Hand-over note after the visit to the university radio laboratory.

They need a folding research quadcopter that carries a radio receiver over fields and test sites to map signals. Their own workshop will assemble 60 a year, for their campaigns and for partner institutes. Two people drive out, fly several packs in dry weather from grass or gravel, and drive on.

What they ask for:
- Payload up to 1.2 kg. Today's payload is 0.4 kg complete.
- Full thrust of at least 1.8 times the weight with the full payload, their pilots' rule for gusts.
- Half an hour in hover with today's payload, leaving 15 % in the pack.
- No more than 5.5 kg ready to fly with today's payload.
- Ready to fly, it stays inside a 1.2 m circle, the clear space on their launch table.
- Folded without tools, with aerials on, it goes on a van shelf 950 mm long, 400 mm deep and 400 mm high.
- The payload and its aerial stay 60 mm clear of the ground.
- A radio, the computer, or an arm with its motor can be changed in the field without soldering.

What it must take:
- Their stock battery: 22.2 V, 16 Ah, 2.0 kg, 215 x 80 x 66 mm, plus 14 mm of gathered wrap over the leads at one end. It has an XT90 plug.
- Their receiver: 140 x 48 x 32 mm, 190 g, M3 threads underneath on 110 x 32 mm, with a 306 mm whip aerial on an SMA stud. It also needs its own satellite antenna with a clear view of the sky.
- Radio links at 2.4 GHz for control, 915 MHz for telemetry and 5.8 GHz for video from a forward camera.

They want to spend about €3,500 on parts for each aircraft, without the receiver. They have no money for tooling, and they expect to change details between batches.

# The design

**Half an hour from a fixed pack**

The pack is given, so endurance is a power budget: 22.2 V x 16 Ah x 0.85 / 0.5 h = 604 W in hover. My opening estimate of the mass is 4.3 kg. Adding up the list item by item gives about 4.86 kg with today's payload, so I work with that. The full payload adds 0.8 kg: 5.66 kg, or 55.5 N. The pilots' rule then asks for 100 N, about 25 N a rotor. I size each for 27.5 N.

Three load cases follow: 27.5 N up at each motor; a hard landing at three times full weight on two legs, 5.66 x 9.81 x 3 / 2 = 83 N a foot; and knocks while folding.

Hover needs 4.86 x 9.81 / 4 = 11.9 N a rotor. I take 15 inch propellers on bought 400 rpm/V outrunners without gearing. Each motor gives 0.024 N m an ampere, and its own bearings carry the thrust. I estimate 0.27 N m in hover, or 11 A. Torque follows thrust, so the full payload takes 0.27 x 5.66 / 4.86 = 0.31 N m, 13 A against 16 A continuous. Full thrust takes 26 A against 27 A for ten seconds. That is close for an estimated torque: if the bench shows more than 27 A, a larger motor is needed.

At equal thrust, 13 inch propellers need 15/13 of the induced power, which the budget can't spare. With 17 inch the torque grows by 17/15, so full thrust would take about 29 A, beyond this motor. The gap between front and rear discs would also shrink from 81 to 31 mm.

**Arms that fold past each other and stay put**

Folding down is out: an arm reaches 257 mm from its pivot, and the lower deck is only 129 mm above the floor. So the arms swing level. The front pair stands 114 degrees from the tail and the rear pair 51. The rear arms fold first and lie parallel to the keel, 56 mm off it. The front ones follow to 14 degrees, with their motors 122 mm out, outside the rear arms.

Each arm is a 13 mm square aluminium tube with 1 mm walls, sawn and drilled. Flat sides sit on nylon washers and take the motor's screws directly; a round tube would need clamps at both places. It turns on one M4 bolt, and a second, 36 mm further out, runs in arc slots whose ends are the stops. At the second bolt the moment is 27.5 x 204 = 5,610 N mm. The section modulus left beside the 4.2 mm holes is 132 mm³, so the stress is 43 MPa, and at most three times that, about 130 MPa, at the edges of the holes. 6061-T6 yields at about 240 MPa; fatigue at the holes is still to be worked out. Turned sleeves 10.8 mm long stand in the 11 mm bore and stop the walls if someone overtightens a nut.

I first consider holding the arm by friction. The rotor's own reaction is only 0.62 N m / 0.036 m = 17 N at the clamp. But a 30 N sideways knock at the motor becomes 200 N there, and I don't trust a finger-tight M4 on nylon with that. So the thumb nut has an 8 mm spigot that screws into an 8.1 mm seat at either end of the slot. That clearance lets the motor move about 0.3 mm each way, and the play of the M4 bolts in their holes adds to it. Three turns lift the nut 2.1 mm and free the 1.8 mm spigot.

The legs hang on the same two bolts and swing with the arms, which saves separate brackets. Each is a ladder of two routed plates on a milled aluminium block.

**Two thin decks, and what to cut them from**

At full thrust each arm pushes up on the arm deck with 27.5 x 240 / 36 = 183 N, and down on the bottom deck with 156 N. One 4 mm plate would be simple. Two 2 mm plates 15 mm apart have about fifty times its bending stiffness, as far as the posts keep them from sliding, and they house the arms as well.

For the plates I weigh carbon-epoxy sheet against phenolic laminate. Carbon is much stronger and stiffer. Phenolic costs a fraction, doesn't conduct, and doesn't screen the aerials. But I estimate up to 47 MPa in the bottom deck at full thrust, against the 50 MPa I allow for phenolic, which is almost no margin. So the bottom deck and the arm deck, which hold the arms, are carbon, and the other plates are phenolic. Routing needs no tooling, so details can change between batches.

The avionics deck lies 10 mm above the arm deck, and the top deck 30 mm above that. The battery goes on top. Under the body it would share the space with the payload and need legs some 70 mm longer. Its tray has end walls, and two 20 mm straps hold it down. The payload hangs below in a printed box on four M3 screws driven from underneath. Tray, box and small brackets are sintered in PA12, because moulds can't pay at 60 a year.

**Leads, aerials and compass**

The pack feeds a power module on the avionics deck, and through it a distribution board and four 40 A speed controllers between the lower decks. Full throttle draws about 4 x 26 = 104 A; the XT90 plugs bear 90 A, and 120 A for ten seconds. The motor leads run inside the arms, with a loop of slack at the heel for the fold, and end in keyed plugs. Grommets, edge strips and a printed collar line the lead holes of the decks. Carbon conducts and its cut edges chafe, so edge strips also line the four windows that the motor leads' loops cross. The satellite receiver with its compass stands on a mast, but still only some 50 mm from the pack's leads, so these run side by side and their fields largely cancel. The payload's satellite antenna stands ahead of the battery, on a 73 mm printed column that brings its base level with the top of the pack. On a 16 mm stand the pack would hide the lowest 40 degrees or so towards the tail. The front aerial bends forward, out of the antenna's way.

**Putting it together**

The bottom deck gets its posts, board, controllers and legs, then the wired arms, then the arm deck and nuts. The avionics deck and top deck are filled on the bench and follow as units. Payload, battery, mast, aerials and propellers come last.

To change an arm, I take off the pivot nut and thumb nut, drop the leg with its bolts, and slide the tube out. The front motor plugs are reached through a window in the bottom deck. The rear ones lie above the payload box, so that comes off first. With the battery and the compass mast off, the power module unplugged and the satellite antenna's lead freed, the top deck lifts off after eight screws to reach the computer and the small radios.

**Check**

- Payload 1.2 kg and thrust: to be tested, frame and motors; the calculation gives 110 N / 55.5 N = 2.0. The full payload sits 78 mm aft of the datum and moves the balance 0.8 x 78 / 5.66 = 11 mm aft, so the rear motors work about 5 % harder and 1.9 is left in level trim.
- Half an hour in hover: missed. I estimate 29.5 A from the pack, which the controllers turn into 11 A in each motor at a lower voltage, and 13.6 Ah / 29.5 A is 28 minutes. Half an hour needs 13.6 / 0.5 = 27.2 A, or about 0.26 kg less to lift. Will the laboratory accept 28 minutes, or pay for lighter parts?
- 5.5 kg: met, about 4.86 kg.
- 1.2 m circle: met, 1,083 mm over the propeller tips.
- Van shelf: met, about 900 x 345 x 333 mm against 950 x 400 x 400 mm, with aerials on and propellers turned along the arms; 80 mm of the length is the front aerial, bent forward. No tools are needed.
- Payload 60 mm clear: met for the box, at 72 mm, and a screw head under it at 70 mm. Not shown for the drooping whip: its tip is drawn at 66 mm, but the thin wire's sag under its own weight isn't in that and could use up the 6 mm. If so, its seat must tilt up. The control receiver's own aerial hangs to about 22 mm and will brush long grass, so its fin must be changed to hold it higher.
- No soldering: met for radios, computer and complete arms. A speed controller is soldered to its board and is a bench job.
- Stock battery and receiver: both fit. The tray is 217 x 86 mm inside for the pack's 215 x 80 mm, and the box has 51 mm between its screw tubes for the receiver's 48 mm. Radio links: range to be tested.
- Satellite antenna's clear view: met. Its base is 73 mm above the top deck, and so is the top of the pack: 4 mm of tray, 3 mm of pad and 66 mm of battery. Only the slim aerials and 1.5 mm of strap rise above that.
- Dry weather, grass and gravel: dust in the open motors and decks is to be tested. The legs' stress in the 83 N landing is still to be calculated. There is no protection against rain.
- €3,500: not costed; the parts list must be priced before release. Phenolic for the lesser plates, plain square tube, printed plastics and bought motors serve it; carbon decks don't.

Weak spots: the two carbon decks cost more than phenolic and screen the aerials somewhat. The stress in them is only an estimate, so a loaded frame must still be tested before anyone flies. Neither pack nor main line has a fuse, and the plug is the only isolator. A short circuit could start a fire, but a blown fuse would drop the aircraft, so as is usual in flight the line is guarded by the collar, edge strips and board insulator instead. The fire risk stays open until the laboratory has said whether it wants a main fuse. The supply leads still leave an estimated 5 µT at the compass in hover, to be corrected from the measured current.

Still open:
- Frame: no release without the loaded test.
- Also open, as said above: the motors' current at full thrust, fatigue in the arms, the legs' stress, the whip's sag, a higher fin for the control receiver's aerial, the main fuse and the price.
- Satellite antenna's lead: it rounds the bare outer edges of both carbon decks only a few millimetres off, and needs a sleeve there, which the model doesn't have.
- Flight time: no release before the laboratory has answered. Lighter parts would change the model that follows, which doesn't have them.

design.py (build123d, millimetres) builds the pieces and their assembly, and ends with product, the parts list, where each made piece names the folder of its shop programs. Its other words: bodies: what moves as one, the first standing still; joins: how the copies of a body hold; joints: a tree, each at 0 in the pose drawn; stops: copies that meet at the end of a range; cables: drawn only; order: each copy with the way it comes from, and how far; show: about six seconds of the product at work; yearly: how many are made in a year; spec: the ratings, loads, sizes and flows of such a product; drives: what moves each axis; tools: tool points with their payload; balances: it walks, flies, swims or balances. Part 1 of 3:

FILE: design.py
"""Folding research quadcopter with an underslung radio payload. +x runs to the tail, -y is port."""
import math

from build123d import *


ON_FLOOR = (Align.CENTER, Align.CENTER, Align.MIN)
HANGING = (Align.CENTER, Align.CENTER, Align.MAX)
SIDES = (-1, 1)
AFT, FORE, PORT, STARBOARD, UP, BELOW = (1, 0, 0), (-1, 0, 0), (0, -1, 0), (0, 1, 0), (0, 0, 1), (0, 0, -1)
DOWN = Rot(180, 0, 0)
M3, M4, M3_CLEAR, M4_CLEAR = 3, 4, 3.2, 4.2
M3_CORE, M3_PRINTED, M3_SINK, TAPPING_PILOT, PILOT_DEPTH = 2.5, 3.4, 6.8, 2.3, 9  # countersink for ISO 10642
SMA_THREAD, SMA_PITCH, SMA_HOLE = 6.35, 0.706, 6.5  # SMA coaxial socket, 1/4-36 UNS

# Deck stack: the underside of each plate
PLATE_T = 2
ARM_GAP, AVIONICS_GAP, TOP_GAP = 15, 10, 30
Z_BOTTOM = 129
Z_ARM_DECK = Z_BOTTOM + PLATE_T + ARM_GAP
Z_AVIONICS = Z_ARM_DECK + PLATE_T + AVIONICS_GAP
Z_TOP = Z_AVIONICS + PLATE_T + TOP_GAP
ON_BOTTOM, ON_ARM_DECK, ON_AVIONICS, ON_TOP = (z + PLATE_T for z in (Z_BOTTOM, Z_ARM_DECK, Z_AVIONICS, Z_TOP))
SPACER_D = 6
STANDOFF_AF, STANDOFF_STUD, STANDOFF_THREAD = 5.5, 8, 7  # male-female standoffs, which fix each deck in turn
COLUMNS = [(x, s * y) for x, y in ((-203, 27), (-74, 50), (20, 50), (152, 38)) for s in SIDES]
POSTS = [(x, s * y) for x, y in ((-58, 50), (-18, 50), (182, 26), (193.5, 26), (205, 26)) for s in SIDES]

# Deck outlines: x, half width and corner radius, from nose to tail
EARS = [(-186, 46, 15), (-160, 106, 8), (-120, 112, 20), (-90, 90, 20), (-72, 57, 45), (28, 57, 15), (62, 80, 8),
        (106, 98, 8), (130, 70, 20), (140, 46, 10), (162, 45, 8), (176, 32, 10)]
BOTTOM_OUTLINE = [(-212, 32, 5), *EARS, (228, 32, 6)]
ARM_DECK_OUTLINE = [(-302, 26, 8), (-225, 26, 15), *EARS, (250, 32, 10), (268, 26, 5)]
AVIONICS_OUTLINE = [(-298, 21, 6), (-235, 22, 20), (-170, 48, 15), (-90, 57, 20), (35, 57, 15), (60, 46, 15), (178, 45, 8), (178, 23, 3), (166, 23, 3)]
TOP_OUTLINE = [(-212, 34, 6), (-165, 36, 20), (-135, 57, 20), (45, 57, 20), (90, 46, 20), (160, 45, 6)]

# Windows for air, cables and low mass: x, y, length, width
WINDOW_R = 4
BOTTOM_WINDOWS = [(-156, 0, 56, 38), (100, 0, 48, 46), (180, 0, 56, 28)]  # fingers reach the motor plugs through the first two
ARM_DECK_WINDOWS = [(-165, 0, 48, 40), (-106, 0, 26, 56), (-34, 0, 40, 40), (58, 0, 26, 40), (112, 0, 60, 30), (232, 0, 40, 22)]
AVIONICS_WINDOWS = [(-146, 12, 64, 26), (-30, 0, 40, 18), (76, -31, 36, 14), (146, 0, 22, 36)]
TOP_WINDOWS = [(-150, 0, 18, 40), (-92, 0, 60, 34), (-10, 0, 84, 56), (88, 0, 42, 50)]
BOTTOM_SLOTS, BOTTOM_SLOT = [(x, s * 30) for x in (-128, -111) for s in SIDES], (9, 3)
LEAD_GROMMET, SUPPLY_GROMMET = (8, 5, 12, 1.8), (16, 12, 20, 2)  # hole, bore, flange diameter and thickness
LEAD_HOLE, SUPPLY_D = LEAD_GROMMET[0], SUPPLY_GROMMET[0]
SUPPLY_HOLE, PAYLOAD_HOLE, AERIAL_HOLES = (-77, 0), (52, -41), [(-230, 0), (-222, 0)]
MAIN_WINDOW, MAIN_WINDOWS_X, STRIP_T, STRIP_LIP = (32, 28), (17, 33), 1, 2  # the battery pair's way through arm deck and avionics deck
DIAMOND, DIAMOND_R = (16, 9), 1.5
DIAMONDS = [(x, s * 50) for x in (-42, -22, -2) for s in SIDES]

# Arms and their folds
TUBE, TUBE_WALL = 13, 1
WASHER_T, WASHER_D = 1, 12
Z_ARM = ON_BOTTOM + WASHER_T
Z_MOTOR = Z_ARM + TUBE
ARM_REACH, ARM_HEEL, ARM_TIP = 240, 8, 17
CLAMP_R = 36  # radius of the arc slots
FRONT_PIVOT, FRONT_SPREAD, FRONT_FOLD = (-131, 64), 114, 100  # spread: degrees from the tail
REAR_PIVOT, REAR_SPREAD, REAR_FOLD = (81, 56), 51, 51
SLEEVE_END_PLAY = 0.2  # lets the sleeves slide into the tube's unmachined bore
SLEEVE_D, SLEEVE_BORE, SLEEVE_L, SLEEVE_PLAY = 6, 4.5, TUBE - 2 * TUBE_WALL - SLEEVE_END_PLAY, 0.2  # stands between the walls of the tube, clear of its bolt
KEY_HOLE = 6.5  # lets a screw and its hexagon key through a wall
BUSH_FLANGE, BUSH_L, BUSH_PLAY, BUSH_MOUTH = 1.5, 3, 0.4, 9  # keeps the motor leads off the tube's edge
CARRIER_T, CARRIER_WEB, CARRIER_L = 1.5, 3, ARM_HEEL + CLAMP_R + 7  # the bush's tongue, which brings the crush sleeves under their holes
THUMB_D, THUMB_H, THUMB_EDGE = 12, 8, 0.5
SPIGOT_D, SPIGOT_H, SEAT_D, FREE_TURNS = 8, 1.8, 8.1, 3  # the thumb nut's spigot locks the arm in a seat at either end of the slot
PIVOT_BOLT, CLAMP_BOLT, M4_PITCH, NUT_TURNS = 40, 35, 0.7, 13
# name, side, pivot, spread, fold, propeller's angle to its arm, sense of rotation, side of the leg's thumb screw
ARMS = [("front left", -1, FRONT_PIVOT, FRONT_SPREAD, FRONT_FOLD, 35, -1, 1),
        ("front right", 1, FRONT_PIVOT, FRONT_SPREAD, FRONT_FOLD, 0, 1, 1),
        ("rear left", -1, REAR_PIVOT, REAR_SPREAD, REAR_FOLD, 0, 1, -1),
        ("rear right", 1, REAR_PIVOT, REAR_SPREAD, REAR_FOLD, -51, -1, 1)]

# Legs, which swing with their arms: distance from the pivot and height
LEG_GAP = 15
Z_BLOCK = Z_BOTTOM - WASHER_T
BLOCK_H, BLOCK_HALF, BLOCK_R = 13, 13, 2
TONGUE_H, TONGUE_W, TONGUE_X, TONGUE_R = 8, 10, 20, 5
BLOCK_SCREWS = [(-7.5, 122), (7.5, 122)]
LEG_RUNGS = [(-5, 108), (29, 97.5), (51, 73.5), (73.5, 49.5), (82, 6)]
FOOT_R = 6
LEG_OUTLINE = [(87.5, 8.4), (81, 52), (15, Z_BLOCK), (-14, Z_BLOCK), (-11, 101)]
LEG_BOW = [(46, 68), (76.8, 9)]
LEG_CORNER_R = 3

# Bought outrunner motor, size 3512: heights above the arm
MOTOR_D, MOTOR_PCD = 43, 25  # four M3 holes on a 25 mm circle
BASE_FOOT_D, BASE_FLARE, BASE_H, BASE_FLOOR, BASE_DISH_D = 33, 5.5, 8.5, 5, 39.6
VENTS, VENT_R, VENT_W, VENT_SPAN = 6, 17.6, 4, 24
CLIP_ROOM_D, CLIP_ROOM_H, CLIP_D, CLIP_T = 12, 3, 7, 0.6
POST_SHOULDER_D, RUNNING_PLAY = 14, 0.06
STATOR_D, STATOR_BORE, STATOR_Z, STATOR_H, TEETH = 35, 12, 9.5, 12, 12
YOKE_D, TOOTH_W, SHOE_T, SHOE_SPAN, COIL_W, COIL_OVER = 17, 2.2, 1.3, 24, 4.4, 2
POLES, MAGNET_SPAN, AIR_GAP = 14, 20, 0.3
RING_BORE, RING_Z, RING_H = 40, 9, 13.5
CAP_Z, CAP_RIM_TOP, CAP_CONE_TOP, HUB_D, HUB_TOP = STATOR_Z + STATOR_H, 23.8, 27.8, 20, 31
CAP_BORE, CAP_BORE_TOP, CAP_CEILING_D, CAP_CEILING = 37, 23.3, 24, 25
SPOKES, SPOKE_W, SPOKE_IN, SPOKE_OUT, SPOKE_R = 6, 4, 10.5, 18, 1.6
SHAFT_D, SHAFT_Z, SHAFT_L = 4, 0.6, 35
LEAD_IN = 0.3

# Motor leads: they bend round the tip of the arm in a sleeve, run through the tube, and end in one keyed plug beyond its heel
PHASE_D, PHASE_PITCH, SHRINK_WALL = 2, 2.1, 0.3
BEND_AT, BEND_R, BEND_ANGLE, BEND_TAIL = (12.8, -0.5), 6, 115, 3  # centre: outboard of the motor's axis, and just below the top of the arm
LANES = [(4.25, 0), (-4.25, -2), (-4.25, 2)]  # where the leads pass the crush sleeves and the motor screw: across the tube and above its middle
LOOP_REACH, LOOP_R, LOOP_PITCH = 20, 9.5, 3.5  # slack for the fold, at the pitch of the plug's poles

# Propeller, 15 x 5.5 inch: radius, chord, thickness, blade angle, rise
PROP_HUB_H, PROP_SCREWS, PROP_PLATE_D, PROP_PLATE_T, PROP_PLATE_EDGE = 3, 12, 19, 2, 0.5  # 4 mm bore, two M3 holes 12 mm apart
BLADE = [(8.5, 9, 2.2, 0, 0), (16, 14, 2.4, 5, 0), (28, 22, 2.6, 16, 0.3), (45, 32, 2.6, 21, 0.6), (70, 36, 2.4, 18, 1), (100, 33, 2, 13, 1.5),
         (135, 26, 1.6, 9.5, 2.2), (165, 19, 1.3, 8, 2.8), (182, 12, 1.1, 7, 3.2), (190.5, 5, 0.9, 7, 3.4)]

# Battery, tray and straps
BATTERY_X, BATTERY_L, BATTERY_W, BATTERY_H, BATTERY_R, BATTERY_NOSE = -133, 215, 80, 66, 4, 14
TRAY_X, TRAY_L, TRAY_W, TRAY_H, TRAY_FLOOR, TRAY_LIP = -138, 225, 91, 10, 4, 2.5
TRAY_END, END_W, END_H = 4, 56, 15  # the end walls stop the pack fore and aft
CELL_STEP = 9  # square end of the cells under the gathered wrap
TRAY_WINDOWS = [(-78, 0, 92, 30), (27, 0, 92, 30)]
PAD_L, PAD_W, PAD_T, PAD_Y = 200, 20, 3, 26
PAD_X = TRAY_X + TRAY_L / 2
TRAY_SCREWS = [(x, s * PAD_Y) for x in (-92, 56) for s in SIDES]
Z_BATTERY = ON_TOP + TRAY_FLOOR + PAD_T
STRAP_W, STRAP_T, STRAP_SLOT, STRAPS_X = 20, 1.5, (22, 3), (-70, 37)  # slots for 20 mm webbing

# Battery plug, XT90, in a leaning holder
PLUG_AT, PLUG_LEAN = (146, -10), -25
PLUG_SIZE, PLUG_POLES, SOCKET_Z, SOCKET_L, PLUG_L = (10, 21), 11, 12, 16, 17
PLUG_GRIP = 0.04  # a plug is this much wider than its socket
HOLDER_WALL, HOLDER_H, HOLDER_FOOT, HOLDER_SCREWS = 2.5, 26, (30, 28, 3), [(130, -17), (130, -3)]
HOLDER_WINDOW, COLLAR_PLAY, COLLAR_H = (16, 24), 0.4, 3  # the holder's collar lines its window in the top deck
PLUG_PLANE = Plane(Rot(0, PLUG_LEAN, 0))
ALARM_AT, ALARM = (140, 22), (36, 20, 20)

# Electronics between the decks
BOARD_X, BOARD, BOARD_T, BOARD_R, BOARD_PITCH, BOARD_LIFT = -25, (70, 56), 1.6, 3, 45, 3  # 45 mm square hole pattern
BOARD_HOLES = [(a * BOARD_PITCH / 2, b * BOARD_PITCH / 2) for a in SIDES for b in SIDES]
ON_BOARD = ON_BOTTOM + BOARD_LIFT + BOARD_T
INSULATOR, INSULATOR_HOLE = (BOARD[0] + 4, BOARD[1] + 4, 0.5), SPACER_D + 0.4  # between the board's solder joints and the deck
BATTERY_PAD_X, ESC_PAD_X, ESC_PADS_Y = 19, 30.5, (12, 20)
LOGIC_PAD_X, LOGIC_PADS_Y, BRANCH_PAD_X, BRANCH_PAD_Y = -30, (-1.5, 1.5), 1.5, 23
BATTERY_DRILL, ESC_DRILL, LOGIC_DRILL = 3.6, 2, 1  # plated holes for 10, 16 and 22 AWG leads
ESC, ESC_Y, ESCS_X = (48, 25, 9), 16.5, (-96, 46)
TIE_W, TIE_T, TIE_SLOT = 3.6, 1, (6, 3)
CONTROLLER_X, CONTROLLER, CUSHION_T = -30, (68, 44, 15), 3
SQUARING_HOLES = [(CONTROLLER_X + s * 24, (CONTROLLER[1] + M3_CLEAR) / 2) for s in SIDES]  # for two pins that square the controller while it is stuck down
MODULE_X, POWER_MODULE = 91, (44, 26, 18)
RECEIVER_AT, RECEIVER = (-147, -33), (32, 22, 11)
MODEM_AT, MODEM = (-114, -33), (28, 24, 9)
COMPUTER_AT, COMPUTER = (-146, 12), (90, 50, 26)
OVERLAY_AT, OVERLAY = (72, 30), (62, 26, 22)

# Tail radio, aerials, satellite receivers
RADIO_X, RADIO, RADIO_STRAP_X = 171, (107, 38, 22), 183
FRONT_AERIAL_AT, REAR_AERIAL_AT = (-248, 0), (169, -33)
SMA_FLANGE, SMA_NUT_T, SMA_AF, SMA_STUD = 2, 2, 8, 9
FRONT_AERIAL = [(0, 0, 34), (1, 0, 52), (7, 0, 70), (24, 0, 81), (50, 0, 90), (79, 0, 100)]
FRONT_AERIAL_TIP = (141, 0, 124)
REAR_AERIAL = [(0, 0, 13), (1, 14, 13), (3, 28, 13.5), (14, 85, 12.5), (22, 122, 8.5), (24, 142, 5.5), (23, 171, 5)]  # lean, height, diameter
MAST_AT, MAST_D, MAST_L = (67, -69), 4, 90
MAST_SOCKET_D, MAST_SOCKET_H, MAST_CONE_H, MAST_TOP_D, MAST_SEAT = 12, 25, 11, 6, 15
MAST_THREAD, MAST_BORE = 7.5, 4.1
# The compass's heading: a dowel clocks the socket on the deck, and flats that face the nose clock the mast in the socket and the receiver on the mast
DOWEL_D, DOWEL_L, DOWEL_X, DOWEL_HOLE, DOWEL_DEPTH = 2, 6, 4, 2.05, 4
FLAT_DEPTH, FLAT_L, GRUB_Z, GRUB_L = 0.5, 10, 12.5, 4
PUCK_D, PUCK_H, PUCK_BOSS, PUCK_SEAT = 52, 11, 5, 8
DOME_X, DOME_D, DOME_H, STAND_H, STAND_D, STAND_SCREWS = -190, 46, 14, 73, 34, 24  # the stand brings the antenna level with the top of the pack
STAND_FLANGE, STAND_COLUMN, STAND_BORE, STAND_FOOT = 3, 14, 8, (16, 11)  # foot: width and height
STAND_HOLES = [(DOME_X + s * STAND_SCREWS / 2, 0) for s in SIDES]
COAX_TIE_R, COAX_TIE_REACH, COAX_TIE_W = 3, 6, 2.5  # ties that keep the dome's lead from the propellers
COAX_TIE_Y, COAX_COIL_R = -54, 9.5
TOP_TIES_X, AVIONICS_TIE_X, TIE_DROOP = (-116, -88), 10, 40

# Nose: camera, damped mount plate, receiver aerial
CAMERA_X, CAMERA_Z, CAMERA, LENS = -291, 177, (13, 19, 19), (13, 12)
BRACKET_X, BRACKET_L, BRACKET_H, CHEEK_T, BRACKET_SCREWS = -297, 40, 7, 2.5, (-277, -264)
DAMPERS = [(x, s * 16) for x in (-288, -246) for s in SIDES]  # a standoff on each joins the two nose tongues into a girder under the camera
DAMPER_H, DAMPER_BALL = 18, 13
NOSE_X, NOSE = -267, (60, 42)
Z_NOSE = Z_ARM_DECK - DAMPER_H - PLATE_T
FIN, FIN_T, FIN_SCREWS = [(-266, 0), (-237, 0), (-234, -24), (-238, -27), (-261, -10)], 7, (-258, -250)
ROD_TOP, ROD_LEAN, ROD_L, ROD_D = (-242, 0, 112), 23.5, 97, 2
ROD_PLACE = Pos(ROD_TOP) * Rot(0, 180 - ROD_LEAN, 0)

# Payload box
BOX_X, BOX_SEAM, BOX_END, BOX_W, BOX_H, BOX_WALL, BOX_R, BOX_DROP = -29, 162, 185, 74, 52, 2, 2.5, 5
Z_BOX = Z_BOTTOM - BOX_DROP - BOX_H
BOX_SCREWS = [(x, s * 30) for x in (16, 136) for s in SIDES]  # 120 x 60 mm pattern, driven from below through the floor
BOX_LIP, BOX_PLAY, LUG, LUG_X, LUG_PLAY = 4, 0.3, (14, 10, 5.8), 155, 0.2
CAP_SCREWS = [Pos(LUG_X, -14, 0) * DOWN, Pos(LUG_X, BOX_W / 2, BOX_H - 12) * Rot(-90, 0, 0)]  # in the floor and the starboard wall
HANGER_D, HANGER_PAD, GUIDE_D = 8, 2, 9  # a tube guides each screw from the floor to its hanger
BOX_PINS, BOX_PIN_D = [(16, 0), (136, 0)], 3.8  # they locate the box in the bottom deck
SENSOR_X, SENSOR, SENSOR_LIFT = -18, (140, 48, 32), 10
SENSOR_SCREWS = [(x, s * 16) for x in (0, 110) for s in SIDES]
ELBOWS, ELBOW_TURNS, ELBOW_HOLE, ELBOW_OUT, ELBOW_BOOT = [(1, 101), (151, 109)], (8, 172), 9.5, 7, 14  # x and height: supply, satellite antenna
ELBOW_REACH = (BOX_W / 2 + ELBOW_OUT - SENSOR[1] / 2, 10)
NOSE_D, NOSE_L, NOSE_KEY = 7, 7, 0.8  # keyed nose of the push-pull supply plug
ELBOW_PLACES = [Pos(x, y, z) * Rot(90, 0, 0) * Rot(0, 0, turn) for (x, z), y, turn in zip(ELBOWS, (-SENSOR[1] / 2, -BOX_W / 2 - SMA_NUT_T), ELBOW_TURNS)]
SMA_NUT_L, SMA_PLUG_L, WHIP_STUD = 7, 15, 14
WHIP_AT, WHIP_DROOP, WHIP_SEAT, WHIP_WALL, WHIP_BASE_D, WHIP_BASE_L = (-5, 97), 5.5, 2, 6, 29, 50
WHIP_L, WHIP_WIRE, WHIP_COILS, COIL_R, COIL_L, COIL_LEAD, COIL_TURNS = 306, 1.2, (93, 200), 2, 32, 3, 6
WHIP_PLACE = Pos(BOX_END + WHIP_SEAT, *WHIP_AT) * Rot(0, 90 + WHIP_DROOP, 0)
PORT_AT, PORT_THREAD, PORT_D, PORT_L = (21, 85), 12, 19, 20  # M12 data socket under its cap
PORT_NUT_AF, PORT_NUT_T = 14, 2

# Plugs: width and height of the nose, length outside the case, depth in the socket
PLUGS = {"Signal plug": (9, 5, 4, 3),  # JST GH, 6 way
         "Throttle plug": (4.5, 4.2, 4, 3),  # JST GH, 2 way
         "Supply plug": (7.4, 5, 5, 4),  # JST XH, 2 way
         "Coaxial plug": (3.5, 3.5, 7, 3),  # MMCX
         "Motor plug": (13.4, 5.6, 9, 6),  # MR30
         "Power plug": (PLUG_SIZE[1] - 2.5, PLUG_SIZE[0] - 2.5, PLUG_L, 9.5)}  # XT90
CONTACT_T, CONTACT_GRIP = 0.3, 0.01  # the coaxial plug's slit outer contact, and how far it springs
# Sockets of each unit, by what their lead goes to: plug, the face that it stands in, its place along that face, and its height
SOCKETS = {
    "Flight controller": {"telemetry": ("Signal plug", PORT, -26, 4.5), "receiver": ("Signal plug", PORT, -14, 4.5), "satellite": ("Signal plug", PORT, -2, 4.5),
                          "front left": ("Throttle plug", FORE, -5, 8), "front right": ("Throttle plug", FORE, 3, 8), "computer": ("Signal plug", FORE, 12.5, 8),
                          "rear left": ("Throttle plug", AFT, -11, 8), "rear right": ("Throttle plug", AFT, 11, 8), "power": ("Signal plug", AFT, 0, 9)},
    "Power module": {"battery": ("Power plug", AFT, 0, 5.5), "board": ("Power plug", FORE, 0, 5.5), "controller": ("Signal plug", FORE, 0, 13.8)},
    "Onboard computer": {"supply": ("Supply plug", AFT, -12, 12), "controller": ("Signal plug", AFT, 2, 12), "overlay": ("Signal plug", AFT, 15, 12),
                         "camera": ("Signal plug", FORE, 0, 12)},
    "Video overlay": {"computer": ("Signal plug", FORE, 0, 12), "radio": ("Signal plug", AFT, 0, 12)},
    "Data radio": {"supply": ("Supply plug", FORE, 10, 5), "overlay": ("Signal plug", FORE, 10, 17), "aerial": ("Coaxial plug", FORE, -10, 5)},
    "Telemetry radio": {"controller": ("Signal plug", AFT, -4, 4.5), "aerial": ("Coaxial plug", AFT, 7, 4.5)},
    "Receiver": {"aerial": ("Coaxial plug", FORE, 1.5, 4)},
    "Camera": {"computer": ("Signal plug", AFT, 0, 2)},
    "Radio sensor": {"whip": ("Coaxial plug", AFT, -4, 10), "dome": ("Coaxial plug", AFT, -16, 6), "port": ("Signal plug", AFT, 12, 6)},
    "Speed controller": {"motor": ("Motor plug", AFT, 0, 4.5)},
}
# The point of each unit that its sockets are measured from, and its size
CASES = {"Flight controller": ((0, 0, 0), CONTROLLER), "Power module": ((0, 0, 0), POWER_MODULE), "Onboard computer": ((0, 0, 0), COMPUTER),
         "Video overlay": ((0, 0, 0), OVERLAY), "Data radio": ((RADIO[0] / 2, 0, 0), RADIO), "Telemetry radio": ((0, 0, 0), MODEM), "Receiver": ((0, 0, 0), RECEIVER),
         "Camera": ((0, 0, 0), CAMERA), "Radio sensor": ((SENSOR_X + SENSOR[0] / 2, 0, SENSOR_LIFT), SENSOR), "Speed controller": ((0, 0, 0), ESC)}


def polar(r, degrees):
    return r * math.cos(math.radians(degrees)), r * math.sin(math.radians(degrees))


def turned(profile):
    """A solid of revolution about z from (radius, height) corners."""
    with BuildPart() as part:
        with BuildSketch(Plane.XZ):
            Polygon(*profile, align=None)
        revolve(axis=Axis.Z)
    return part.part


def sleeve(outside, bore, length):
    return turned([(bore / 2, 0), (outside / 2, 0), (outside / 2, length), (bore / 2, length)])


def case(size, corner, edge=0):
    """A rounded block standing on z = 0."""
    with BuildPart() as part:
        with BuildSketch():
            RectangleRounded(*size[:2], corner)
        extrude(amount=size[2])
        if edge:
            fillet(part.edges().group_by(Axis.Z)[-1], edge)
    return part.part


def deck_face(outline, windows, holes):
    """A deck that is symmetric about the keel, with its windows and its round holes {diameter: places}."""
    corners = [(x, -y, r) for x, y, r in outline] + outline[::-1]
    with BuildSketch() as face:
        Polygon(*[c[:2] for c in corners], align=None)
        for x, y, r in corners:
            fillet(face.vertices().sort_by_distance((x, y, 0))[0], r)
        for x, y, length, width in windows:
            with Locations((x, y)):
                RectangleRounded(length, width, WINDOW_R, mode=Mode.SUBTRACT)
        for d, places in holes.items():
            with Locations(*places):
                Circle(d / 2, mode=Mode.SUBTRACT)
    return face.sketch


PIVOTS = [(x, side * y) for _, side, (x, y), *_ in ARMS]


def fold_slots(seats=False):
    """The arc slots whose ends stop the arms, and the round seats there that the thumb nuts lock them in."""
    with BuildSketch() as slots:
        for pivot, (_, side, _, spread, fold, *_) in zip(PIVOTS, ARMS):
            start, middle, end = (Vector(pivot) + Vector(polar(CLAMP_R, side * (spread - fold * k))) for k in (0, 0.5, 1))
            SlotArc(Edge.make_three_point_arc(start, middle, end), M4_CLEAR)
            if seats:
                with Locations(start, end):
                    Circle(SEAT_D / 2)
    return slots.sketch


def strap_slots(places_x, inside, size):
    with BuildSketch() as slots:
        with Locations(*[(x, s * (inside + size[1]) / 2) for x in places_x for s in SIDES]):
            SlotOverall(size[0] + size[1], size[1])
    return slots.sketch


def coax_slots(places_x):
    with BuildSketch() as slots:
        with Locations(*[(x, COAX_TIE_Y + COAX_TIE_R + TIE_SLOT[1] / 2) for x in places_x]):
            SlotOverall(sum(TIE_SLOT), TIE_SLOT[1])
    return slots.sketch


# Frame
def make_bottom_deck():
    holes = {M3_CLEAR: COLUMNS + POSTS + BOX_SCREWS + [(BOARD_X + x, y) for x, y in BOARD_HOLES], M4_CLEAR: PIVOTS + BOX_PINS,
             LEAD_HOLE: [PAYLOAD_HOLE], KEY_HOLE: [MAST_AT]}
    face, slots, ties = deck_face(BOTTOM_OUTLINE, BOTTOM_WINDOWS, holes), fold_slots(), strap_slots(ESCS_X, 2 * ESC_Y + ESC[1], TIE_SLOT)
    with BuildPart() as deck:
        with BuildSketch():
            add(face)
            add([slots, ties], mode=Mode.SUBTRACT)
            with Locations(*BOTTOM_SLOTS):
                SlotOverall(*BOTTOM_SLOT, mode=Mode.SUBTRACT)
        extrude(amount=PLATE_T)
    return deck.part


def make_arm_deck():
    holes = {M3_CLEAR: COLUMNS + POSTS + BOX_SCREWS + DAMPERS + [MAST_AT], M4_CLEAR: PIVOTS, LEAD_HOLE: AERIAL_HOLES[:1], SUPPLY_D: [SUPPLY_HOLE],
             DOWEL_D + 0.1: [(MAST_AT[0] + DOWEL_X, MAST_AT[1])]}
    face = deck_face(ARM_DECK_OUTLINE, [*ARM_DECK_WINDOWS, (MAIN_WINDOWS_X[0], 0, *MAIN_WINDOW)], holes)
    slots, straps = fold_slots(seats=True), strap_slots([RADIO_STRAP_X], RADIO[1], (STRAP_SLOT[0], 2.5))
    with BuildPart() as deck:
        with BuildSketch():
            add(face)
            add([slots, straps], mode=Mode.SUBTRACT)
        extrude(amount=PLATE_T)
    return deck.part


def make_avionics_deck():
    holes = {M3_CLEAR: COLUMNS + DAMPERS + SQUARING_HOLES + [(x, 0) for x in BRACKET_SCREWS], SMA_HOLE: [FRONT_AERIAL_AT, REAR_AERIAL_AT],
             LEAD_HOLE: AERIAL_HOLES[1:], SUPPLY_D: [SUPPLY_HOLE]}
    face = deck_face(AVIONICS_OUTLINE, [*AVIONICS_WINDOWS, (MAIN_WINDOWS_X[1], 0, *MAIN_WINDOW)], holes)
    tie = coax_slots([AVIONICS_TIE_X])
    with BuildPart() as deck:
        with BuildSketch():
            add(face)
            add(tie, mode=Mode.SUBTRACT)
        extrude(amount=PLATE_T)
    return deck.part


def make_top_deck():
    holes = {M3_CLEAR: COLUMNS + TRAY_SCREWS + HOLDER_SCREWS + STAND_HOLES}
    face = deck_face(TOP_OUTLINE, [*TOP_WINDOWS, (*PLUG_AT, *HOLDER_WINDOW)], holes)
    straps, ties = strap_slots(STRAPS_X, BATTERY_W, STRAP_SLOT), coax_slots(TOP_TIES_X)
    with BuildPart() as deck:
        with BuildSketch():
            add(face)
            add([straps, ties], mode=Mode.SUBTRACT)
            with BuildSketch(mode=Mode.PRIVATE) as diamond:
                Polygon((DIAMOND[0] / 2, 0), (0, DIAMOND[1] / 2), (-DIAMOND[0] / 2, 0), (0, -DIAMOND[1] / 2), align=None)
                fillet(diamond.vertices(), DIAMOND_R)
            with Locations(*DIAMONDS):
                add(diamond.sketch, mode=Mode.SUBTRACT)
        extrude(amount=PLATE_T)
    return deck.part


def make_nose_plate():
    with BuildPart() as plate:
        with BuildSketch():
            RectangleRounded(*NOSE, 6)
            with Locations(*[(x - NOSE_X, y) for x, y in DAMPERS], *[(x - NOSE_X, 0) for x in FIN_SCREWS]):
                Circle(M3_CLEAR / 2, mode=Mode.SUBTRACT)
            with Locations((ROD_TOP[0] - NOSE_X - 1, 0)):
                Circle(M4_CLEAR / 2, mode=Mode.SUBTRACT)  # way for the aerial lead
            with Locations((-14, 0)):
                RectangleRounded(20, 12, WINDOW_R, mode=Mode.SUBTRACT)
        extrude(amount=PLATE_T)
    return plate.part


# Arm and leg
def make_arm():
    """Origin on the pivot axis, in the middle of the tube."""
    tip = ARM_REACH + ARM_TIP
    with BuildPart() as arm:
        with BuildSketch(Plane.XZ):
            Polygon((-ARM_HEEL, -TUBE / 2), (tip - TUBE, -TUBE / 2), (tip, TUBE / 2), (-ARM_HEEL, TUBE / 2), align=None)
        extrude(amount=TUBE / 2, both=True)
        Box(2 * tip + 2, TUBE - 2 * TUBE_WALL, TUBE - 2 * TUBE_WALL, mode=Mode.SUBTRACT)
        with Locations((0, 0), (CLAMP_R, 0)):
            Cylinder(M4_CLEAR / 2, TUBE, mode=Mode.SUBTRACT)
        with Locations(*[(ARM_REACH + s * MOTOR_PCD / 2, 0) for s in SIDES]):
            Cylinder(M3_CLEAR / 2, TUBE, align=ON_FLOOR, mode=Mode.SUBTRACT)
        with Locations((ARM_REACH - MOTOR_PCD / 2, 0)):
            Cylinder(KEY_HOLE / 2, TUBE, align=HANGING, mode=Mode.SUBTRACT)
    return arm.part


def make_crush_sleeve():
    r = SLEEVE_D / 2
    return turned([(SLEEVE_BORE / 2, 0), (r, 0), (r, SLEEVE_L - LEAD_IN), (r - LEAD_IN, SLEEVE_L), (SLEEVE_BORE / 2, SLEEVE_L)])


def make_lead_bush():
    """Origin on the heel of the arm; z runs into the tube, x points down. Its tongue carries both crush sleeves."""
    inside = TUBE - 2 * TUBE_WALL - BUSH_PLAY
    with BuildPart() as bush:
        with BuildSketch():
            RectangleRounded(TUBE, TUBE, 1)
        extrude(amount=-BUSH_FLANGE)
        with BuildSketch():
            RectangleRounded(inside, inside, 0.5)
        extrude(amount=BUSH_L)
        with BuildSketch():
            RectangleRounded(BUSH_MOUTH, BUSH_MOUTH, 1.5)
        extrude(amount=BUSH_L, both=True, mode=Mode.SUBTRACT)
        fillet(bush.faces().sort_by(Axis.Z)[0].inner_wires()[0].edges(), 0.8)
        with BuildSketch(Plane.ZY.offset(-inside / 2)) as tongue:
            Rectangle(CARRIER_L, inside, align=(Align.MIN, Align.CENTER))
            chamfer(tongue.vertices().group_by(Axis.X)[-1], 2)
        extrude(amount=CARRIER_T)
        with BuildSketch(Plane.ZY):
            with Locations(((ARM_HEEL + CARRIER_L) / 2, 0)):
                SlotOverall(CARRIER_L - ARM_HEEL - 1, CARRIER_WEB)
        extrude(amount=inside / 2, both=True)
        with Locations(*[Location((0, 0, ARM_HEEL + x), (0, 90, 0)) for x in (0, CLAMP_R)]):
            Cylinder((SLEEVE_D + SLEEVE_PLAY) / 2, TUBE, mode=Mode.SUBTRACT)
    return bush.part


def make_thumb_nut():
    """Origin in the clamping face; the spigot points down."""
    with BuildPart() as nut:
        Cylinder(THUMB_D / 2, THUMB_H, align=ON_FLOOR)
        chamfer(nut.edges().filter_by(GeomType.CIRCLE), THUMB_EDGE)
        Cylinder(SPIGOT_D / 2, SPIGOT_H, align=HANGING)
        chamfer(nut.edges().group_by(Axis.Z)[0], LEAD_IN)
        Hole(M4 / 2)
    return nut.part


def make_leg_block():
    """Origin on the pivot axis, in the top face. Both fold bolts stand in it as studs."""
    half = [(-BLOCK_HALF, LEG_GAP / 2), (BLOCK_HALF, LEG_GAP / 2), (TONGUE_X, TONGUE_W / 2), (CLAMP_R, TONGUE_W / 2)]
    with BuildPart() as block:
        with BuildSketch() as plan:
            Polygon(*[(x, -y) for x, y in half], *half[::-1], align=None)
            fillet(plan.vertices().group_by(Axis.X)[0], BLOCK_R)
            fillet(plan.vertices().filter_by_position(Axis.X, TONGUE_X - 0.1, TONGUE_X + 0.1), TONGUE_R)
            with Locations((CLAMP_R, 0)):
                Circle(TONGUE_W / 2)
        extrude(amount=-BLOCK_H)
        with Locations((BLOCK_HALF, 0, -TONGUE_H)):
            Box(CLAMP_R, LEG_GAP, BLOCK_H, align=(Align.MIN, Align.CENTER, Align.MAX), mode=Mode.SUBTRACT)
        with Locations((0, 0), (CLAMP_R, 0)):
            Hole(M4 / 2)
        with Locations(*[Location((x, 0, z - Z_BLOCK), (90, 0, 0)) for x, z in BLOCK_SCREWS]):
            Cylinder(M3 / 2, LEG_GAP, mode=Mode.SUBTRACT)
    return block.part


def make_leg_plate():
    """Drawn flat: x from the pivot, y above the floor."""
    foot = Vector(LEG_RUNGS[-1])
    toe, heel = (foot + (Vector(p) - foot).normalized() * FOOT_R for p in (LEG_OUTLINE[0], LEG_BOW[1]))
    with BuildPart() as plate:
        with BuildSketch() as face:
            with BuildLine():
                Polyline(toe, *LEG_OUTLINE[1:])
                ThreePointArc(LEG_OUTLINE[-1], LEG_BOW[0], heel)
                ThreePointArc(heel, foot - Vector(0, FOOT_R), toe)
            make_face()
            for corner in (*LEG_OUTLINE[1:], heel):
                fillet(face.vertices().sort_by_distance(Vector(corner))[0], LEG_CORNER_R)
            with Locations(*LEG_RUNGS, *BLOCK_SCREWS):
                Circle(M3_CLEAR / 2, mode=Mode.SUBTRACT)
        extrude(amount=PLATE_T, dir=(0, 0, 1))
    return plate.part


# Motor, bought whole: every part has its origin on the axis, in the face that stands on the arm
def vent_arc(angle):
    return Edge.make_three_point_arc(*[polar(VENT_R, angle + s * VENT_SPAN / 2) for s in (-1, 0, 1)])


def on_bend(degrees, further=0):
    """A place on the leads' bend, or further along its tangent, and the way they run there."""
    (x, z), (dx, dz) = polar(BEND_R, degrees - 90), polar(1, degrees)
    return Vector(BEND_AT[0] + x + further * dx, 0, BEND_AT[1] + z + further * dz), Vector(dx, 0, dz)


def make_lead_sleeve():
    """Heat-shrink sleeve that keeps the three leads off the tip of the arm and the edges of the outboard vent."""
    start, middle, end, tail = (on_bend(*at)[0] for at in ((0,), (BEND_ANGLE / 2,), (BEND_ANGLE,), (BEND_ANGLE, BEND_TAIL)))
    with BuildPart() as shrink:
        with BuildLine() as path:
            ThreePointArc(start, middle, end)
            Line(end, tail)
        with BuildSketch(Plane(start, x_dir=(0, 1, 0), z_dir=(1, 0, 0))):
            SlotCenterToCenter(2 * PHASE_PITCH, PHASE_PITCH + 2 * SHRINK_WALL)
            SlotCenterToCenter(2 * PHASE_PITCH, PHASE_PITCH, mode=Mode.SUBTRACT)
        sweep(path=path.wire())
    return shrink.part


def make_motor_base():
    bore, post, top = (SHAFT_D + RUNNING_PLAY) / 2, STATOR_BORE / 2, CAP_CEILING - RUNNING_PLAY
    with BuildPart() as base:
        with BuildSketch(Plane.XZ):
            Polygon((CLIP_ROOM_D / 2, 0), (BASE_FOOT_D / 2, 0), (MOTOR_D / 2, BASE_FLARE), (MOTOR_D / 2, BASE_H), (BASE_DISH_D / 2, BASE_H),
                    (BASE_DISH_D / 2, BASE_FLOOR), (POST_SHOULDER_D / 2, BASE_FLOOR), (POST_SHOULDER_D / 2, STATOR_Z), (post, STATOR_Z),
                    (post, top), (bore, top), (bore, CLIP_ROOM_H), (CLIP_ROOM_D / 2, CLIP_ROOM_H), align=None)
        revolve(axis=Axis.Z)
        with BuildSketch():
            for k in range(VENTS):
                SlotArc(vent_arc(360 * k / VENTS), VENT_W)
            with PolarLocations(MOTOR_PCD / 2, 4):
                Circle(M3 / 2)
        extrude(amount=BASE_FLOOR, mode=Mode.SUBTRACT)
    return base.part


def spoke_window():
    """One cooling window of the rotor cap, about the x axis."""
    with BuildSketch() as window:
        Polygon((0, 0), polar(MOTOR_D, -180 / SPOKES), polar(MOTOR_D, 180 / SPOKES), align=None)
        Circle(SPOKE_OUT, mode=Mode.INTERSECT)
        Circle(SPOKE_IN, mode=Mode.SUBTRACT)
        for s in SIDES:
            Rectangle(2 * MOTOR_D, SPOKE_W, rotation=s * 180 / SPOKES, mode=Mode.SUBTRACT)
        fillet(window.vertices(), SPOKE_R)
    return window.sketch


def make_rotor_cap():
    spigot, rim_z, window = RING_BORE / 2, RING_Z + RING_H, spoke_window()
    with BuildPart() as cap:
        with BuildSketch(Plane.XZ):
            Polygon((CAP_BORE / 2, CAP_Z), (spigot - LEAD_IN, CAP_Z), (spigot, CAP_Z + LEAD_IN), (spigot, rim_z), (MOTOR_D / 2, rim_z),
                    (MOTOR_D / 2, CAP_RIM_TOP), (HUB_D / 2 + 1, CAP_CONE_TOP), (HUB_D / 2, CAP_CONE_TOP), (HUB_D / 2, HUB_TOP - LEAD_IN),
                    (HUB_D / 2 - LEAD_IN, HUB_TOP), (SHAFT_D / 2, HUB_TOP), (SHAFT_D / 2, CAP_CEILING), (CAP_CEILING_D / 2, CAP_CEILING),
                    (CAP_BORE / 2, CAP_BORE_TOP), align=None)
        revolve(axis=Axis.Z)
        with BuildSketch():
            with PolarLocations(0, SPOKES, 180 / SPOKES):
                add(window)
            with PolarLocations(PROP_SCREWS / 2, 2):
                Circle(M3 / 2)
        extrude(amount=HUB_TOP, mode=Mode.SUBTRACT)
    return cap.part


def make_rotor_ring():
    """The steel ring with its magnets."""
    magnet = sector(STATOR_D / 2 + AIR_GAP, (RING_BORE + MOTOR_D) / 4, MAGNET_SPAN)
    with BuildPart() as ring:
        with BuildSketch(Plane.XY.offset(RING_Z)):
            Circle(MOTOR_D / 2)
            Circle(RING_BORE / 2, mode=Mode.SUBTRACT)
        extrude(amount=RING_H)
        with BuildSketch(Plane.XY.offset(STATOR_Z)):
            with PolarLocations(0, POLES):
                add(magnet)
        extrude(amount=STATOR_H)
    return ring.part


def make_shaft():
    """The shaft with its retaining clip."""
    r, top, clip = SHAFT_D / 2, SHAFT_Z + SHAFT_L, CLIP_ROOM_H - RUNNING_PLAY
    return turned([(0, SHAFT_Z), (r, SHAFT_Z), (r, clip - CLIP_T), (CLIP_D / 2, clip - CLIP_T), (CLIP_D / 2, clip), (r, clip),
                   (r, top - LEAD_IN), (r - LEAD_IN, top), (0, top)])


def make_propeller_plate():
    with BuildPart() as plate:
        Cylinder(PROP_PLATE_D / 2, PROP_PLATE_T, align=ON_FLOOR)
        chamfer(plate.edges().group_by(Axis.Z)[-1], PROP_PLATE_EDGE)
        Hole(M4_CLEAR / 2)
        with PolarLocations(PROP_SCREWS / 2, 2):
            Hole(M3_CLEAR / 2)
    return plate.part


def sector(inner, outer, span):
    with BuildSketch() as face:
        Polygon((0, 0), polar(2 * outer, -span / 2), polar(2 * outer, span / 2), align=None)
        Circle(outer, mode=Mode.INTERSECT)
        Circle(inner, mode=Mode.SUBTRACT)
    return face.sketch


def make_stator_core():
    shoe = sector(STATOR_D / 2 - SHOE_T, STATOR_D / 2, SHOE_SPAN)
    with BuildPart() as core:
        with BuildSketch(Plane.XY.offset(STATOR_Z)):
            Circle(YOKE_D / 2)
            with PolarLocations(0, TEETH):
                Rectangle(STATOR_D / 2 - SHOE_T / 2, TOOTH_W, align=(Align.MIN, Align.CENTER))
                add(shoe)
            Circle(STATOR_BORE / 2, mode=Mode.SUBTRACT)
        extrude(amount=STATOR_H)
    return core.part


def make_stator_winding():
    inner, outer = YOKE_D / 2 + 0.3, STATOR_D / 2 - SHOE_T - 0.3
    with BuildPart() as coil:
        with BuildSketch(Plane.YZ.offset(inner)):
            with Locations((0, STATOR_Z + STATOR_H / 2)):
                SlotOverall(STATOR_H + 2 * COIL_OVER, COIL_W, rotation=90)
                Rectangle(TOOTH_W, STATOR_H, mode=Mode.SUBTRACT)
        extrude(amount=outer - inner)
    star_point = Pos(0, 0, STATOR_Z - COIL_OVER + 0.5) * sleeve(2 * inner + 2, 2 * inner - 2, 1.5)
    with BuildPart() as winding:
        add(star_point)
        with PolarLocations(0, TEETH):
            add(coil.part)
    return winding.part


def make_propeller(sense):
    """sense: 1 turns anticlockwise seen from above. The leading edge is the higher one."""
    foil = [(0.5, 0), (0.38, 0.42), (0.1, 0.62), (-0.25, 0.36), (-0.5, -0.1), (-0.25, -0.16), (0.1, -0.3), (0.38, -0.32)]
    sections = []
    for r, chord, thick, angle, rise in BLADE:
        points = [Vector(r, sense * u * chord, v * thick).rotate(Axis.X, sense * angle) + Vector(0, 0, PROP_HUB_H / 2 - 0.3 + rise) for u, v in foil]
        sections.append(Face(Wire([Edge.make_spline(points, periodic=True, parameters=list(range(len(foil) + 1)))])))
    with BuildPart() as blade:
        loft(sections)
    with BuildPart() as propeller:
        Cylinder(HUB_D / 2, PROP_HUB_H, rotation=(0, 0, 90), align=ON_FLOOR)
        with PolarLocations(0, 2):
            add(blade.part)
        Hole((SHAFT_D + 0.02) / 2)
        with PolarLocations(PROP_SCREWS / 2, 2):
            Hole(M3_CLEAR / 2)
    return propeller.part


# Battery and its fittings
def make_battery():
    """Origin under the front end. The wrap is gathered over the leads at the tail."""
    with BuildPart() as battery:
        with BuildSketch(Plane.YZ):
            with Locations((0, BATTERY_H / 2)):
                RectangleRounded(BATTERY_W, BATTERY_H, BATTERY_R)
        extrude(amount=BATTERY_L)
        fillet(battery.edges().group_by(Axis.X)[0], 2)
        for x, less, r in ((0, 0, BATTERY_R), (BATTERY_NOSE, 14, 14)):
            with BuildSketch(Plane.YZ.offset(BATTERY_L + x)):
                with Locations((0, CELL_STEP)):
                    RectangleRounded(BATTERY_W - less, BATTERY_H - CELL_STEP - less / 2, r, align=(Align.CENTER, Align.MIN))
        loft()
        with BuildSketch(Plane.YZ.offset(BATTERY_L + BATTERY_NOSE)):
            with Locations((0, BATTERY_H / 2 + 4)):
                RectangleRounded(58, 36, 12)
        extrude(amount=-5, mode=Mode.SUBTRACT)
    return battery.part


def make_battery_tray():
    straps = strap_slots(STRAPS_X, BATTERY_W, STRAP_SLOT)
    with BuildPart() as tray:
        with BuildSketch():
            with Locations((TRAY_X + TRAY_L / 2, 0)):
                RectangleRounded(TRAY_L, TRAY_W, 4)
        extrude(amount=TRAY_H)
        with BuildSketch(Plane.YZ.offset(TRAY_X)) as end:
            Rectangle(END_W, END_H, align=(Align.CENTER, Align.MIN))
            fillet(end.vertices().group_by(Axis.Y)[-1], 4)
        extrude(amount=TRAY_L)
        with BuildSketch(Plane.XY.offset(TRAY_FLOOR)):
            with Locations((TRAY_X + TRAY_L / 2, 0)):
                RectangleRounded(TRAY_L - 2 * TRAY_END, TRAY_W - 2 * TRAY_LIP, 1.5)
        extrude(amount=END_H, mode=Mode.SUBTRACT)
        chamfer(tray.edges().filter_by(Axis.Y).group_by(Axis.Z)[-1].sort_by(Axis.X)[1:-1], 1)
        with BuildSketch():
            add(straps)
            for x, y, length, width in TRAY_WINDOWS:
                with Locations((x, y)):
                    RectangleRounded(length, width, WINDOW_R)
        extrude(amount=TRAY_FLOOR, mode=Mode.SUBTRACT)
        with Locations(*[(x, y, TRAY_FLOOR) for x, y in TRAY_SCREWS]):
            CounterSinkHole(M3_PRINTED / 2, M3_SINK / 2, TRAY_FLOOR, 90)
    return tray.part


def make_battery_pad():
    return case((PAD_L, PAD_W, PAD_T), 3)


def make_band(width, height, corner, band_w, band_t):
    """A closed strap round a bundle that stands on z = 0; it runs across y."""
    with BuildPart() as band:
        with BuildSketch(Plane.YZ) as face:
            with Locations((0, -band_t)):
                Rectangle(width + 2 * band_t, height + 2 * band_t, align=(Align.CENTER, Align.MIN))
            fillet(face.vertices().group_by(Axis.Y)[-1], corner + band_t)
            fillet(face.vertices().group_by(Axis.Y)[0], band_t)
            with BuildSketch(mode=Mode.SUBTRACT) as inside:
                Rectangle(width, height, align=(Align.CENTER, Align.MIN))
                fillet(inside.vertices().group_by(Axis.Y)[-1], corner)
        extrude(amount=band_w / 2, both=True)
    return band.part


def make_plug_holder():
    """Origin on the top deck, under the socket's axis."""
    outside = [s + 2 * HOLDER_WALL for s in PLUG_SIZE]
    with BuildPart() as holder:
        with BuildSketch(PLUG_PLANE.offset(-outside[0])):
            RectangleRounded(*outside, 3)
        extrude(amount=outside[0] + HOLDER_H)
        split(bisect_by=Plane.XY)
        with Locations((-7, 0)):
            Box(*HOLDER_FOOT, align=ON_FLOOR)
        with BuildSketch(Plane.XZ):
            Polygon((-HOLDER_FOOT[0] / 2 - 7, 0), (-6, 0), (-15, 20), (-17, 19), align=None)
        extrude(amount=13, both=True)
        with BuildSketch():
            RectangleRounded(*[s - COLLAR_PLAY for s in HOLDER_WINDOW], WINDOW_R)
        extrude(amount=-COLLAR_H)
        chamfer(holder.faces().sort_by(Axis.Z)[0].edges(), 0.5)
        with BuildSketch(PLUG_PLANE.offset(SOCKET_Z)):
            RectangleRounded(*[s + 0.3 for s in PLUG_SIZE], 2)
        extrude(amount=HOLDER_H, mode=Mode.SUBTRACT)
        with BuildSketch(PLUG_PLANE.offset(SOCKET_Z)):
            RectangleRounded(*[s - 2 for s in PLUG_SIZE], 2)
        extrude(amount=-2 * SOCKET_Z, mode=Mode.SUBTRACT)
        with Locations(*[(x - PLUG_AT[0], y - PLUG_AT[1]) for x, y in HOLDER_SCREWS]):
            Cylinder(TAPPING_PILOT / 2, PILOT_DEPTH, align=ON_FLOOR, mode=Mode.SUBTRACT)
    return holder.part


def make_battery_socket():
    with BuildPart() as socket:
        with BuildSketch():
            RectangleRounded(*PLUG_SIZE, 2)
        extrude(amount=SOCKET_L)
        with BuildSketch(Plane.XY.offset(SOCKET_L)):
            RectangleRounded(*[s - 2.5 for s in PLUG_SIZE], 1.5)
        extrude(amount=-10, mode=Mode.SUBTRACT)
    return socket.part


def make_battery_plug():
    with BuildPart() as plug:
        with BuildSketch():
            RectangleRounded(*PLUG_SIZE, 2)
        extrude(amount=PLUG_L)
        with BuildSketch():
            RectangleRounded(*[s - 2.5 + PLUG_GRIP for s in PLUG_SIZE], 1.5)
        extrude(amount=-9.5)
        with Locations(*[(s * PLUG_SIZE[0] / 2, 0, z) for s in SIDES for z in (4, 7, 10)]):
            Box(1, 13, 1.2, mode=Mode.SUBTRACT)
    return plug.part


def make_voltage_alarm():
    length, width, height = ALARM
    with BuildPart() as alarm:
        with BuildSketch(Plane.XZ) as face:
            Polygon((-length / 2, 0), (length / 2, 0), (length / 2 - 10, height - 3), (-length / 2, height), align=None)
            fillet(face.vertices().group_by(Axis.Y)[-1] + face.vertices().group_by(Axis.Y)[-2], 3)
        extrude(amount=width / 2, both=True)
    return alarm.part


# Electronics
def plug_section(kind, less=0):
    """The nose of a plug; two cut corners key it."""
    width, height, *_ = PLUGS[kind]
    with BuildSketch() as section:
        if kind == "Coaxial plug":
            Circle((width - less) / 2)
        else:
            Rectangle(width - less, height - less)
            chamfer(section.vertices().group_by(Axis.Y)[-1], height / 5)
    return section.sketch


def socket_plane(name, socket):
    """On the face of a unit, z pointing out of it and y up."""
    (_, out, along, height), (datum, size) = SOCKETS[name][socket], CASES[name]
    x, y = (out[0] * size[0] / 2, along) if out[0] else (along, out[1] * size[1] / 2)
    return Plane(Vector(datum) + Vector(x, y, height), x_dir=Vector(UP).cross(Vector(out)), z_dir=out)


def with_sockets(name, body):
    mouths = [(socket_plane(name, socket), plug_section(kind, CONTACT_GRIP if kind == "Coaxial plug" else PLUG_GRIP), PLUGS[kind][3])
              for socket, (kind, *_) in SOCKETS[name].items()]
    with BuildPart() as housing:
        add(body)
        for plane, section, depth in mouths:
            extrude(plane * section, amount=depth, dir=-plane.z_dir, mode=Mode.SUBTRACT)
    return housing.part


def make_plug(kind):
    """Origin on the face of its unit."""
    section, (*_, length, depth) = plug_section(kind), PLUGS[kind]
    with BuildPart() as plug:
        extrude(section, amount=depth, dir=BELOW)
        if kind == "Power plug":
            with BuildSketch():
                RectangleRounded(*PLUG_SIZE[::-1], 2)
            extrude(amount=length)
        else:
            extrude(section, amount=length, dir=UP)
        if kind == "Coaxial plug":
            Cylinder(PLUGS[kind][0] / 2 - CONTACT_T, depth, align=HANGING, mode=Mode.SUBTRACT)
            Box(CONTACT_T, PLUGS[kind][0], depth, align=HANGING, mode=Mode.SUBTRACT)
    return plug.part


def make_board_insulator():
    with BuildPart() as sheet:
        with BuildSketch():
            RectangleRounded(*INSULATOR[:2], BOARD_R)
            with Locations(*BOARD_HOLES):
                Circle(INSULATOR_HOLE / 2, mode=Mode.SUBTRACT)
        extrude(amount=INSULATOR[2])
    return sheet.part


def make_distribution_board():
    with BuildPart() as board:
        with BuildSketch():
            RectangleRounded(*BOARD, BOARD_R)
            for d, places in ((M3_CLEAR, BOARD_HOLES), (BATTERY_DRILL, [(BATTERY_PAD_X, s * PLUG_POLES / 2) for s in SIDES]),
                              (ESC_DRILL, [(a * ESC_PAD_X, b * y) for a in SIDES for b in SIDES for y in ESC_PADS_Y]),
                              (LOGIC_DRILL, [(LOGIC_PAD_X, y) for y in LOGIC_PADS_Y]),
                              (LOGIC_DRILL, [(a * BRANCH_PAD_X, b * BRANCH_PAD_Y) for a in SIDES for b in SIDES])):
                with Locations(*places):
                    Circle(d / 2, mode=Mode.SUBTRACT)
        extrude(amount=BOARD_T)
    return board.part


def make_speed_controller():
    with BuildPart() as esc:
        Box(*ESC, align=ON_FLOOR)
        fillet(esc.edges().filter_by(Axis.X), 2)
    return with_sockets("Speed controller", esc.part)


def make_flight_controller():
    with BuildPart() as controller:
        with BuildSketch():
            RectangleRounded(*CONTROLLER[:2], 4)
        extrude(amount=CONTROLLER[2])
        chamfer(controller.edges().group_by(Axis.Z)[-1], 1.5)
    return with_sockets("Flight controller", controller.part)


def make_computer():
    """The onboard computer in its vented case."""
    with BuildPart() as computer:
        with BuildSketch():
            RectangleRounded(*COMPUTER[:2], 4)
        extrude(amount=COMPUTER[2])
        chamfer(computer.edges().group_by(Axis.Z)[-1], 1.5)
        with Locations((0, 0, COMPUTER[2])):
            with GridLocations(6, 1, 11, 1):
                Box(3, COMPUTER[1] - 12, 8, mode=Mode.SUBTRACT)
    return with_sockets("Onboard computer", computer.part)


def make_cushion():
    return case((CONTROLLER[0] - 8, CONTROLLER[1] - 8, CUSHION_T), 3)

def make_radio():
    """Origin under the front end; ribbed case."""
    length, width, height = RADIO
    with BuildPart() as radio:
        Box(*RADIO, align=(Align.MIN, Align.CENTER, Align.MIN))
        fillet(radio.edges().filter_by(Axis.X), 1.5)
        with Locations(*[(length / 2 + 11, s * width / 2, z) for s in SIDES for z in (6, 14)]):
            Box(length - 28, 2, 1.5, mode=Mode.SUBTRACT)
        with Locations(*[(x, s * width / 2, 17.5) for s in SIDES for x in (72, 84, 96)]):
            Box(8, 2, 2.5, mode=Mode.SUBTRACT)
        with Locations(*[(length / 2 + 11, y, height) for y in range(-14, 15, 4)]):
            Box(length - 28, 2, 4, mode=Mode.SUBTRACT)
    return with_sockets("Data radio", radio.part)


def make_radio_socket():
    with BuildPart() as socket:
        with BuildSketch():
            RegularPolygon(SMA_AF / 2, 6, major_radius=False)
        extrude(amount=3)
        Cylinder(SMA_THREAD / 2, 10, align=ON_FLOOR)
    return socket.part


def make_sma_socket():
    """Origin on the flange that bears under the deck; the lead leaves its elbow sideways."""
    with BuildPart() as socket:
        with BuildSketch():
            RegularPolygon(SMA_AF / 2, 6, major_radius=False)
        extrude(amount=-SMA_FLANGE)
        Cylinder(SMA_THREAD / 2, PLATE_T + SMA_STUD, align=ON_FLOOR)
        with Locations((0, 0, -SMA_FLANGE)):
            Box(6, 6, 6, align=HANGING)
    return socket.part


def make_front_aerial():
    """A stiff foot, a sheathed whip bent toward +x, and its bare end."""
    with BuildPart() as aerial:
        Cylinder(5, FRONT_AERIAL[0][2] + 2, align=ON_FLOOR)
        chamfer(aerial.edges().group_by(Axis.Z)[-1], 1.8)
        with BuildLine() as path:
            Spline(*FRONT_AERIAL, tangents=[(0, 0, 1), Vector(FRONT_AERIAL_TIP) - Vector(FRONT_AERIAL[-1])])
        with BuildSketch(Plane.XY.offset(FRONT_AERIAL[0][2])):
            Circle(2.6)
        sweep(path=path.line)
        way = Vector(FRONT_AERIAL_TIP) - Vector(FRONT_AERIAL[-1])
        with BuildSketch(Plane(Vector(FRONT_AERIAL[-1]) - way.normalized(), z_dir=way)):
            Circle(0.7)
        extrude(amount=way.length + 1)
        Cylinder(SMA_THREAD / 2, SMA_STUD - SMA_NUT_T + 1, align=ON_FLOOR, mode=Mode.SUBTRACT)
    return aerial.part


def make_rear_aerial():
    with BuildPart() as aerial:
        for x, z, d in REAR_AERIAL:
            with BuildSketch(Plane.XY.offset(z)):
                with Locations((x, 0)):
                    Circle(d / 2)
        loft()
        Cylinder(SMA_THREAD / 2, SMA_STUD - SMA_NUT_T + 1, align=ON_FLOOR, mode=Mode.SUBTRACT)
    return aerial.part


def make_mast_socket():
    r, floor = MAST_SOCKET_D / 2, MAST_SOCKET_H - MAST_SEAT
    with BuildPart() as socket:
        with BuildSketch(Plane.XZ):
            Polygon((M3_CORE / 2, floor), (M3_CORE / 2, MAST_THREAD), (M3 / 2, MAST_THREAD), (M3 / 2, 0), (r - LEAD_IN, 0), (r, LEAD_IN),
                    (r, MAST_SOCKET_H - MAST_CONE_H), (MAST_TOP_D / 2, MAST_SOCKET_H), (MAST_BORE / 2, MAST_SOCKET_H), (MAST_BORE / 2, floor), align=None)
        revolve(axis=Axis.Z)
        with Locations((DOWEL_X, 0)):
            Cylinder(DOWEL_HOLE / 2, DOWEL_DEPTH, align=ON_FLOOR, mode=Mode.SUBTRACT)
        with Locations(Location((0, 0, GRUB_Z), (0, -90, 0))):
            Cylinder(M3 / 2, r + 1, align=ON_FLOOR, mode=Mode.SUBTRACT)
    return socket.part


def make_mast():
    with BuildPart() as mast:
        Cylinder(MAST_D / 2, MAST_L, align=ON_FLOOR)
        with Locations((-MAST_D / 2, 0, 0), (-MAST_D / 2, 0, MAST_L)):
            Box(2 * FLAT_DEPTH, MAST_D, 2 * FLAT_L, mode=Mode.SUBTRACT)
    return mast.part


def make_puck():
    """Origin on the end of the mast."""
    with BuildPart() as puck:
        with Locations((0, 0, PUCK_BOSS - PUCK_SEAT)):
            Cylinder(PUCK_D / 2, PUCK_H, align=ON_FLOOR)
        fillet(puck.edges().group_by(Axis.Z)[-1], 6)
        fillet(puck.edges().group_by(Axis.Z)[0], 3)
        with Locations((0, 0, -PUCK_SEAT)):
            Cone(5, 11, PUCK_BOSS, align=ON_FLOOR)
        with BuildSketch():
            Circle(MAST_BORE / 2)
            with Locations((-MAST_BORE / 2, 0)):
                Rectangle(2 * FLAT_DEPTH, MAST_BORE, mode=Mode.SUBTRACT)
        extrude(amount=-PUCK_SEAT, mode=Mode.SUBTRACT)
    return puck.part


def make_dome():
    with BuildPart() as dome:
        with BuildSketch(Plane.XZ):
            with BuildLine():
                Polyline((0, DOME_H), (0, 0), (DOME_D / 2, 0), (DOME_D / 2, 5))
                EllipticalCenterArc((0, 5), DOME_D / 2, DOME_H - 5, start_angle=0, arc_size=90)
            make_face()
        revolve(axis=Axis.Z)
        with PolarLocations(STAND_SCREWS / 2, 2, 90):
            Cylinder(M3 / 2, 8, align=ON_FLOOR, mode=Mode.SUBTRACT)
    return dome.part


def make_dome_stand():
    """A hollow column. Its foot lies along x, which leaves the antenna's two screws free from below."""
    with BuildPart() as stand:
        with Locations((0, 0, STAND_H)):
            Cylinder(STAND_D / 2, STAND_FLANGE, align=HANGING)
        Cylinder(STAND_COLUMN / 2, STAND_H, align=ON_FLOOR)
        with BuildSketch():
            SlotCenterToCenter(STAND_SCREWS, STAND_FOOT[0])
        extrude(amount=STAND_FOOT[1])
        Hole(STAND_BORE / 2)
        with PolarLocations(STAND_SCREWS / 2, 2):
            Cylinder(TAPPING_PILOT / 2, PILOT_DEPTH, align=ON_FLOOR, mode=Mode.SUBTRACT)
        with PolarLocations(STAND_SCREWS / 2, 2, 90):
            Hole(M3_PRINTED / 2)
    return stand.part
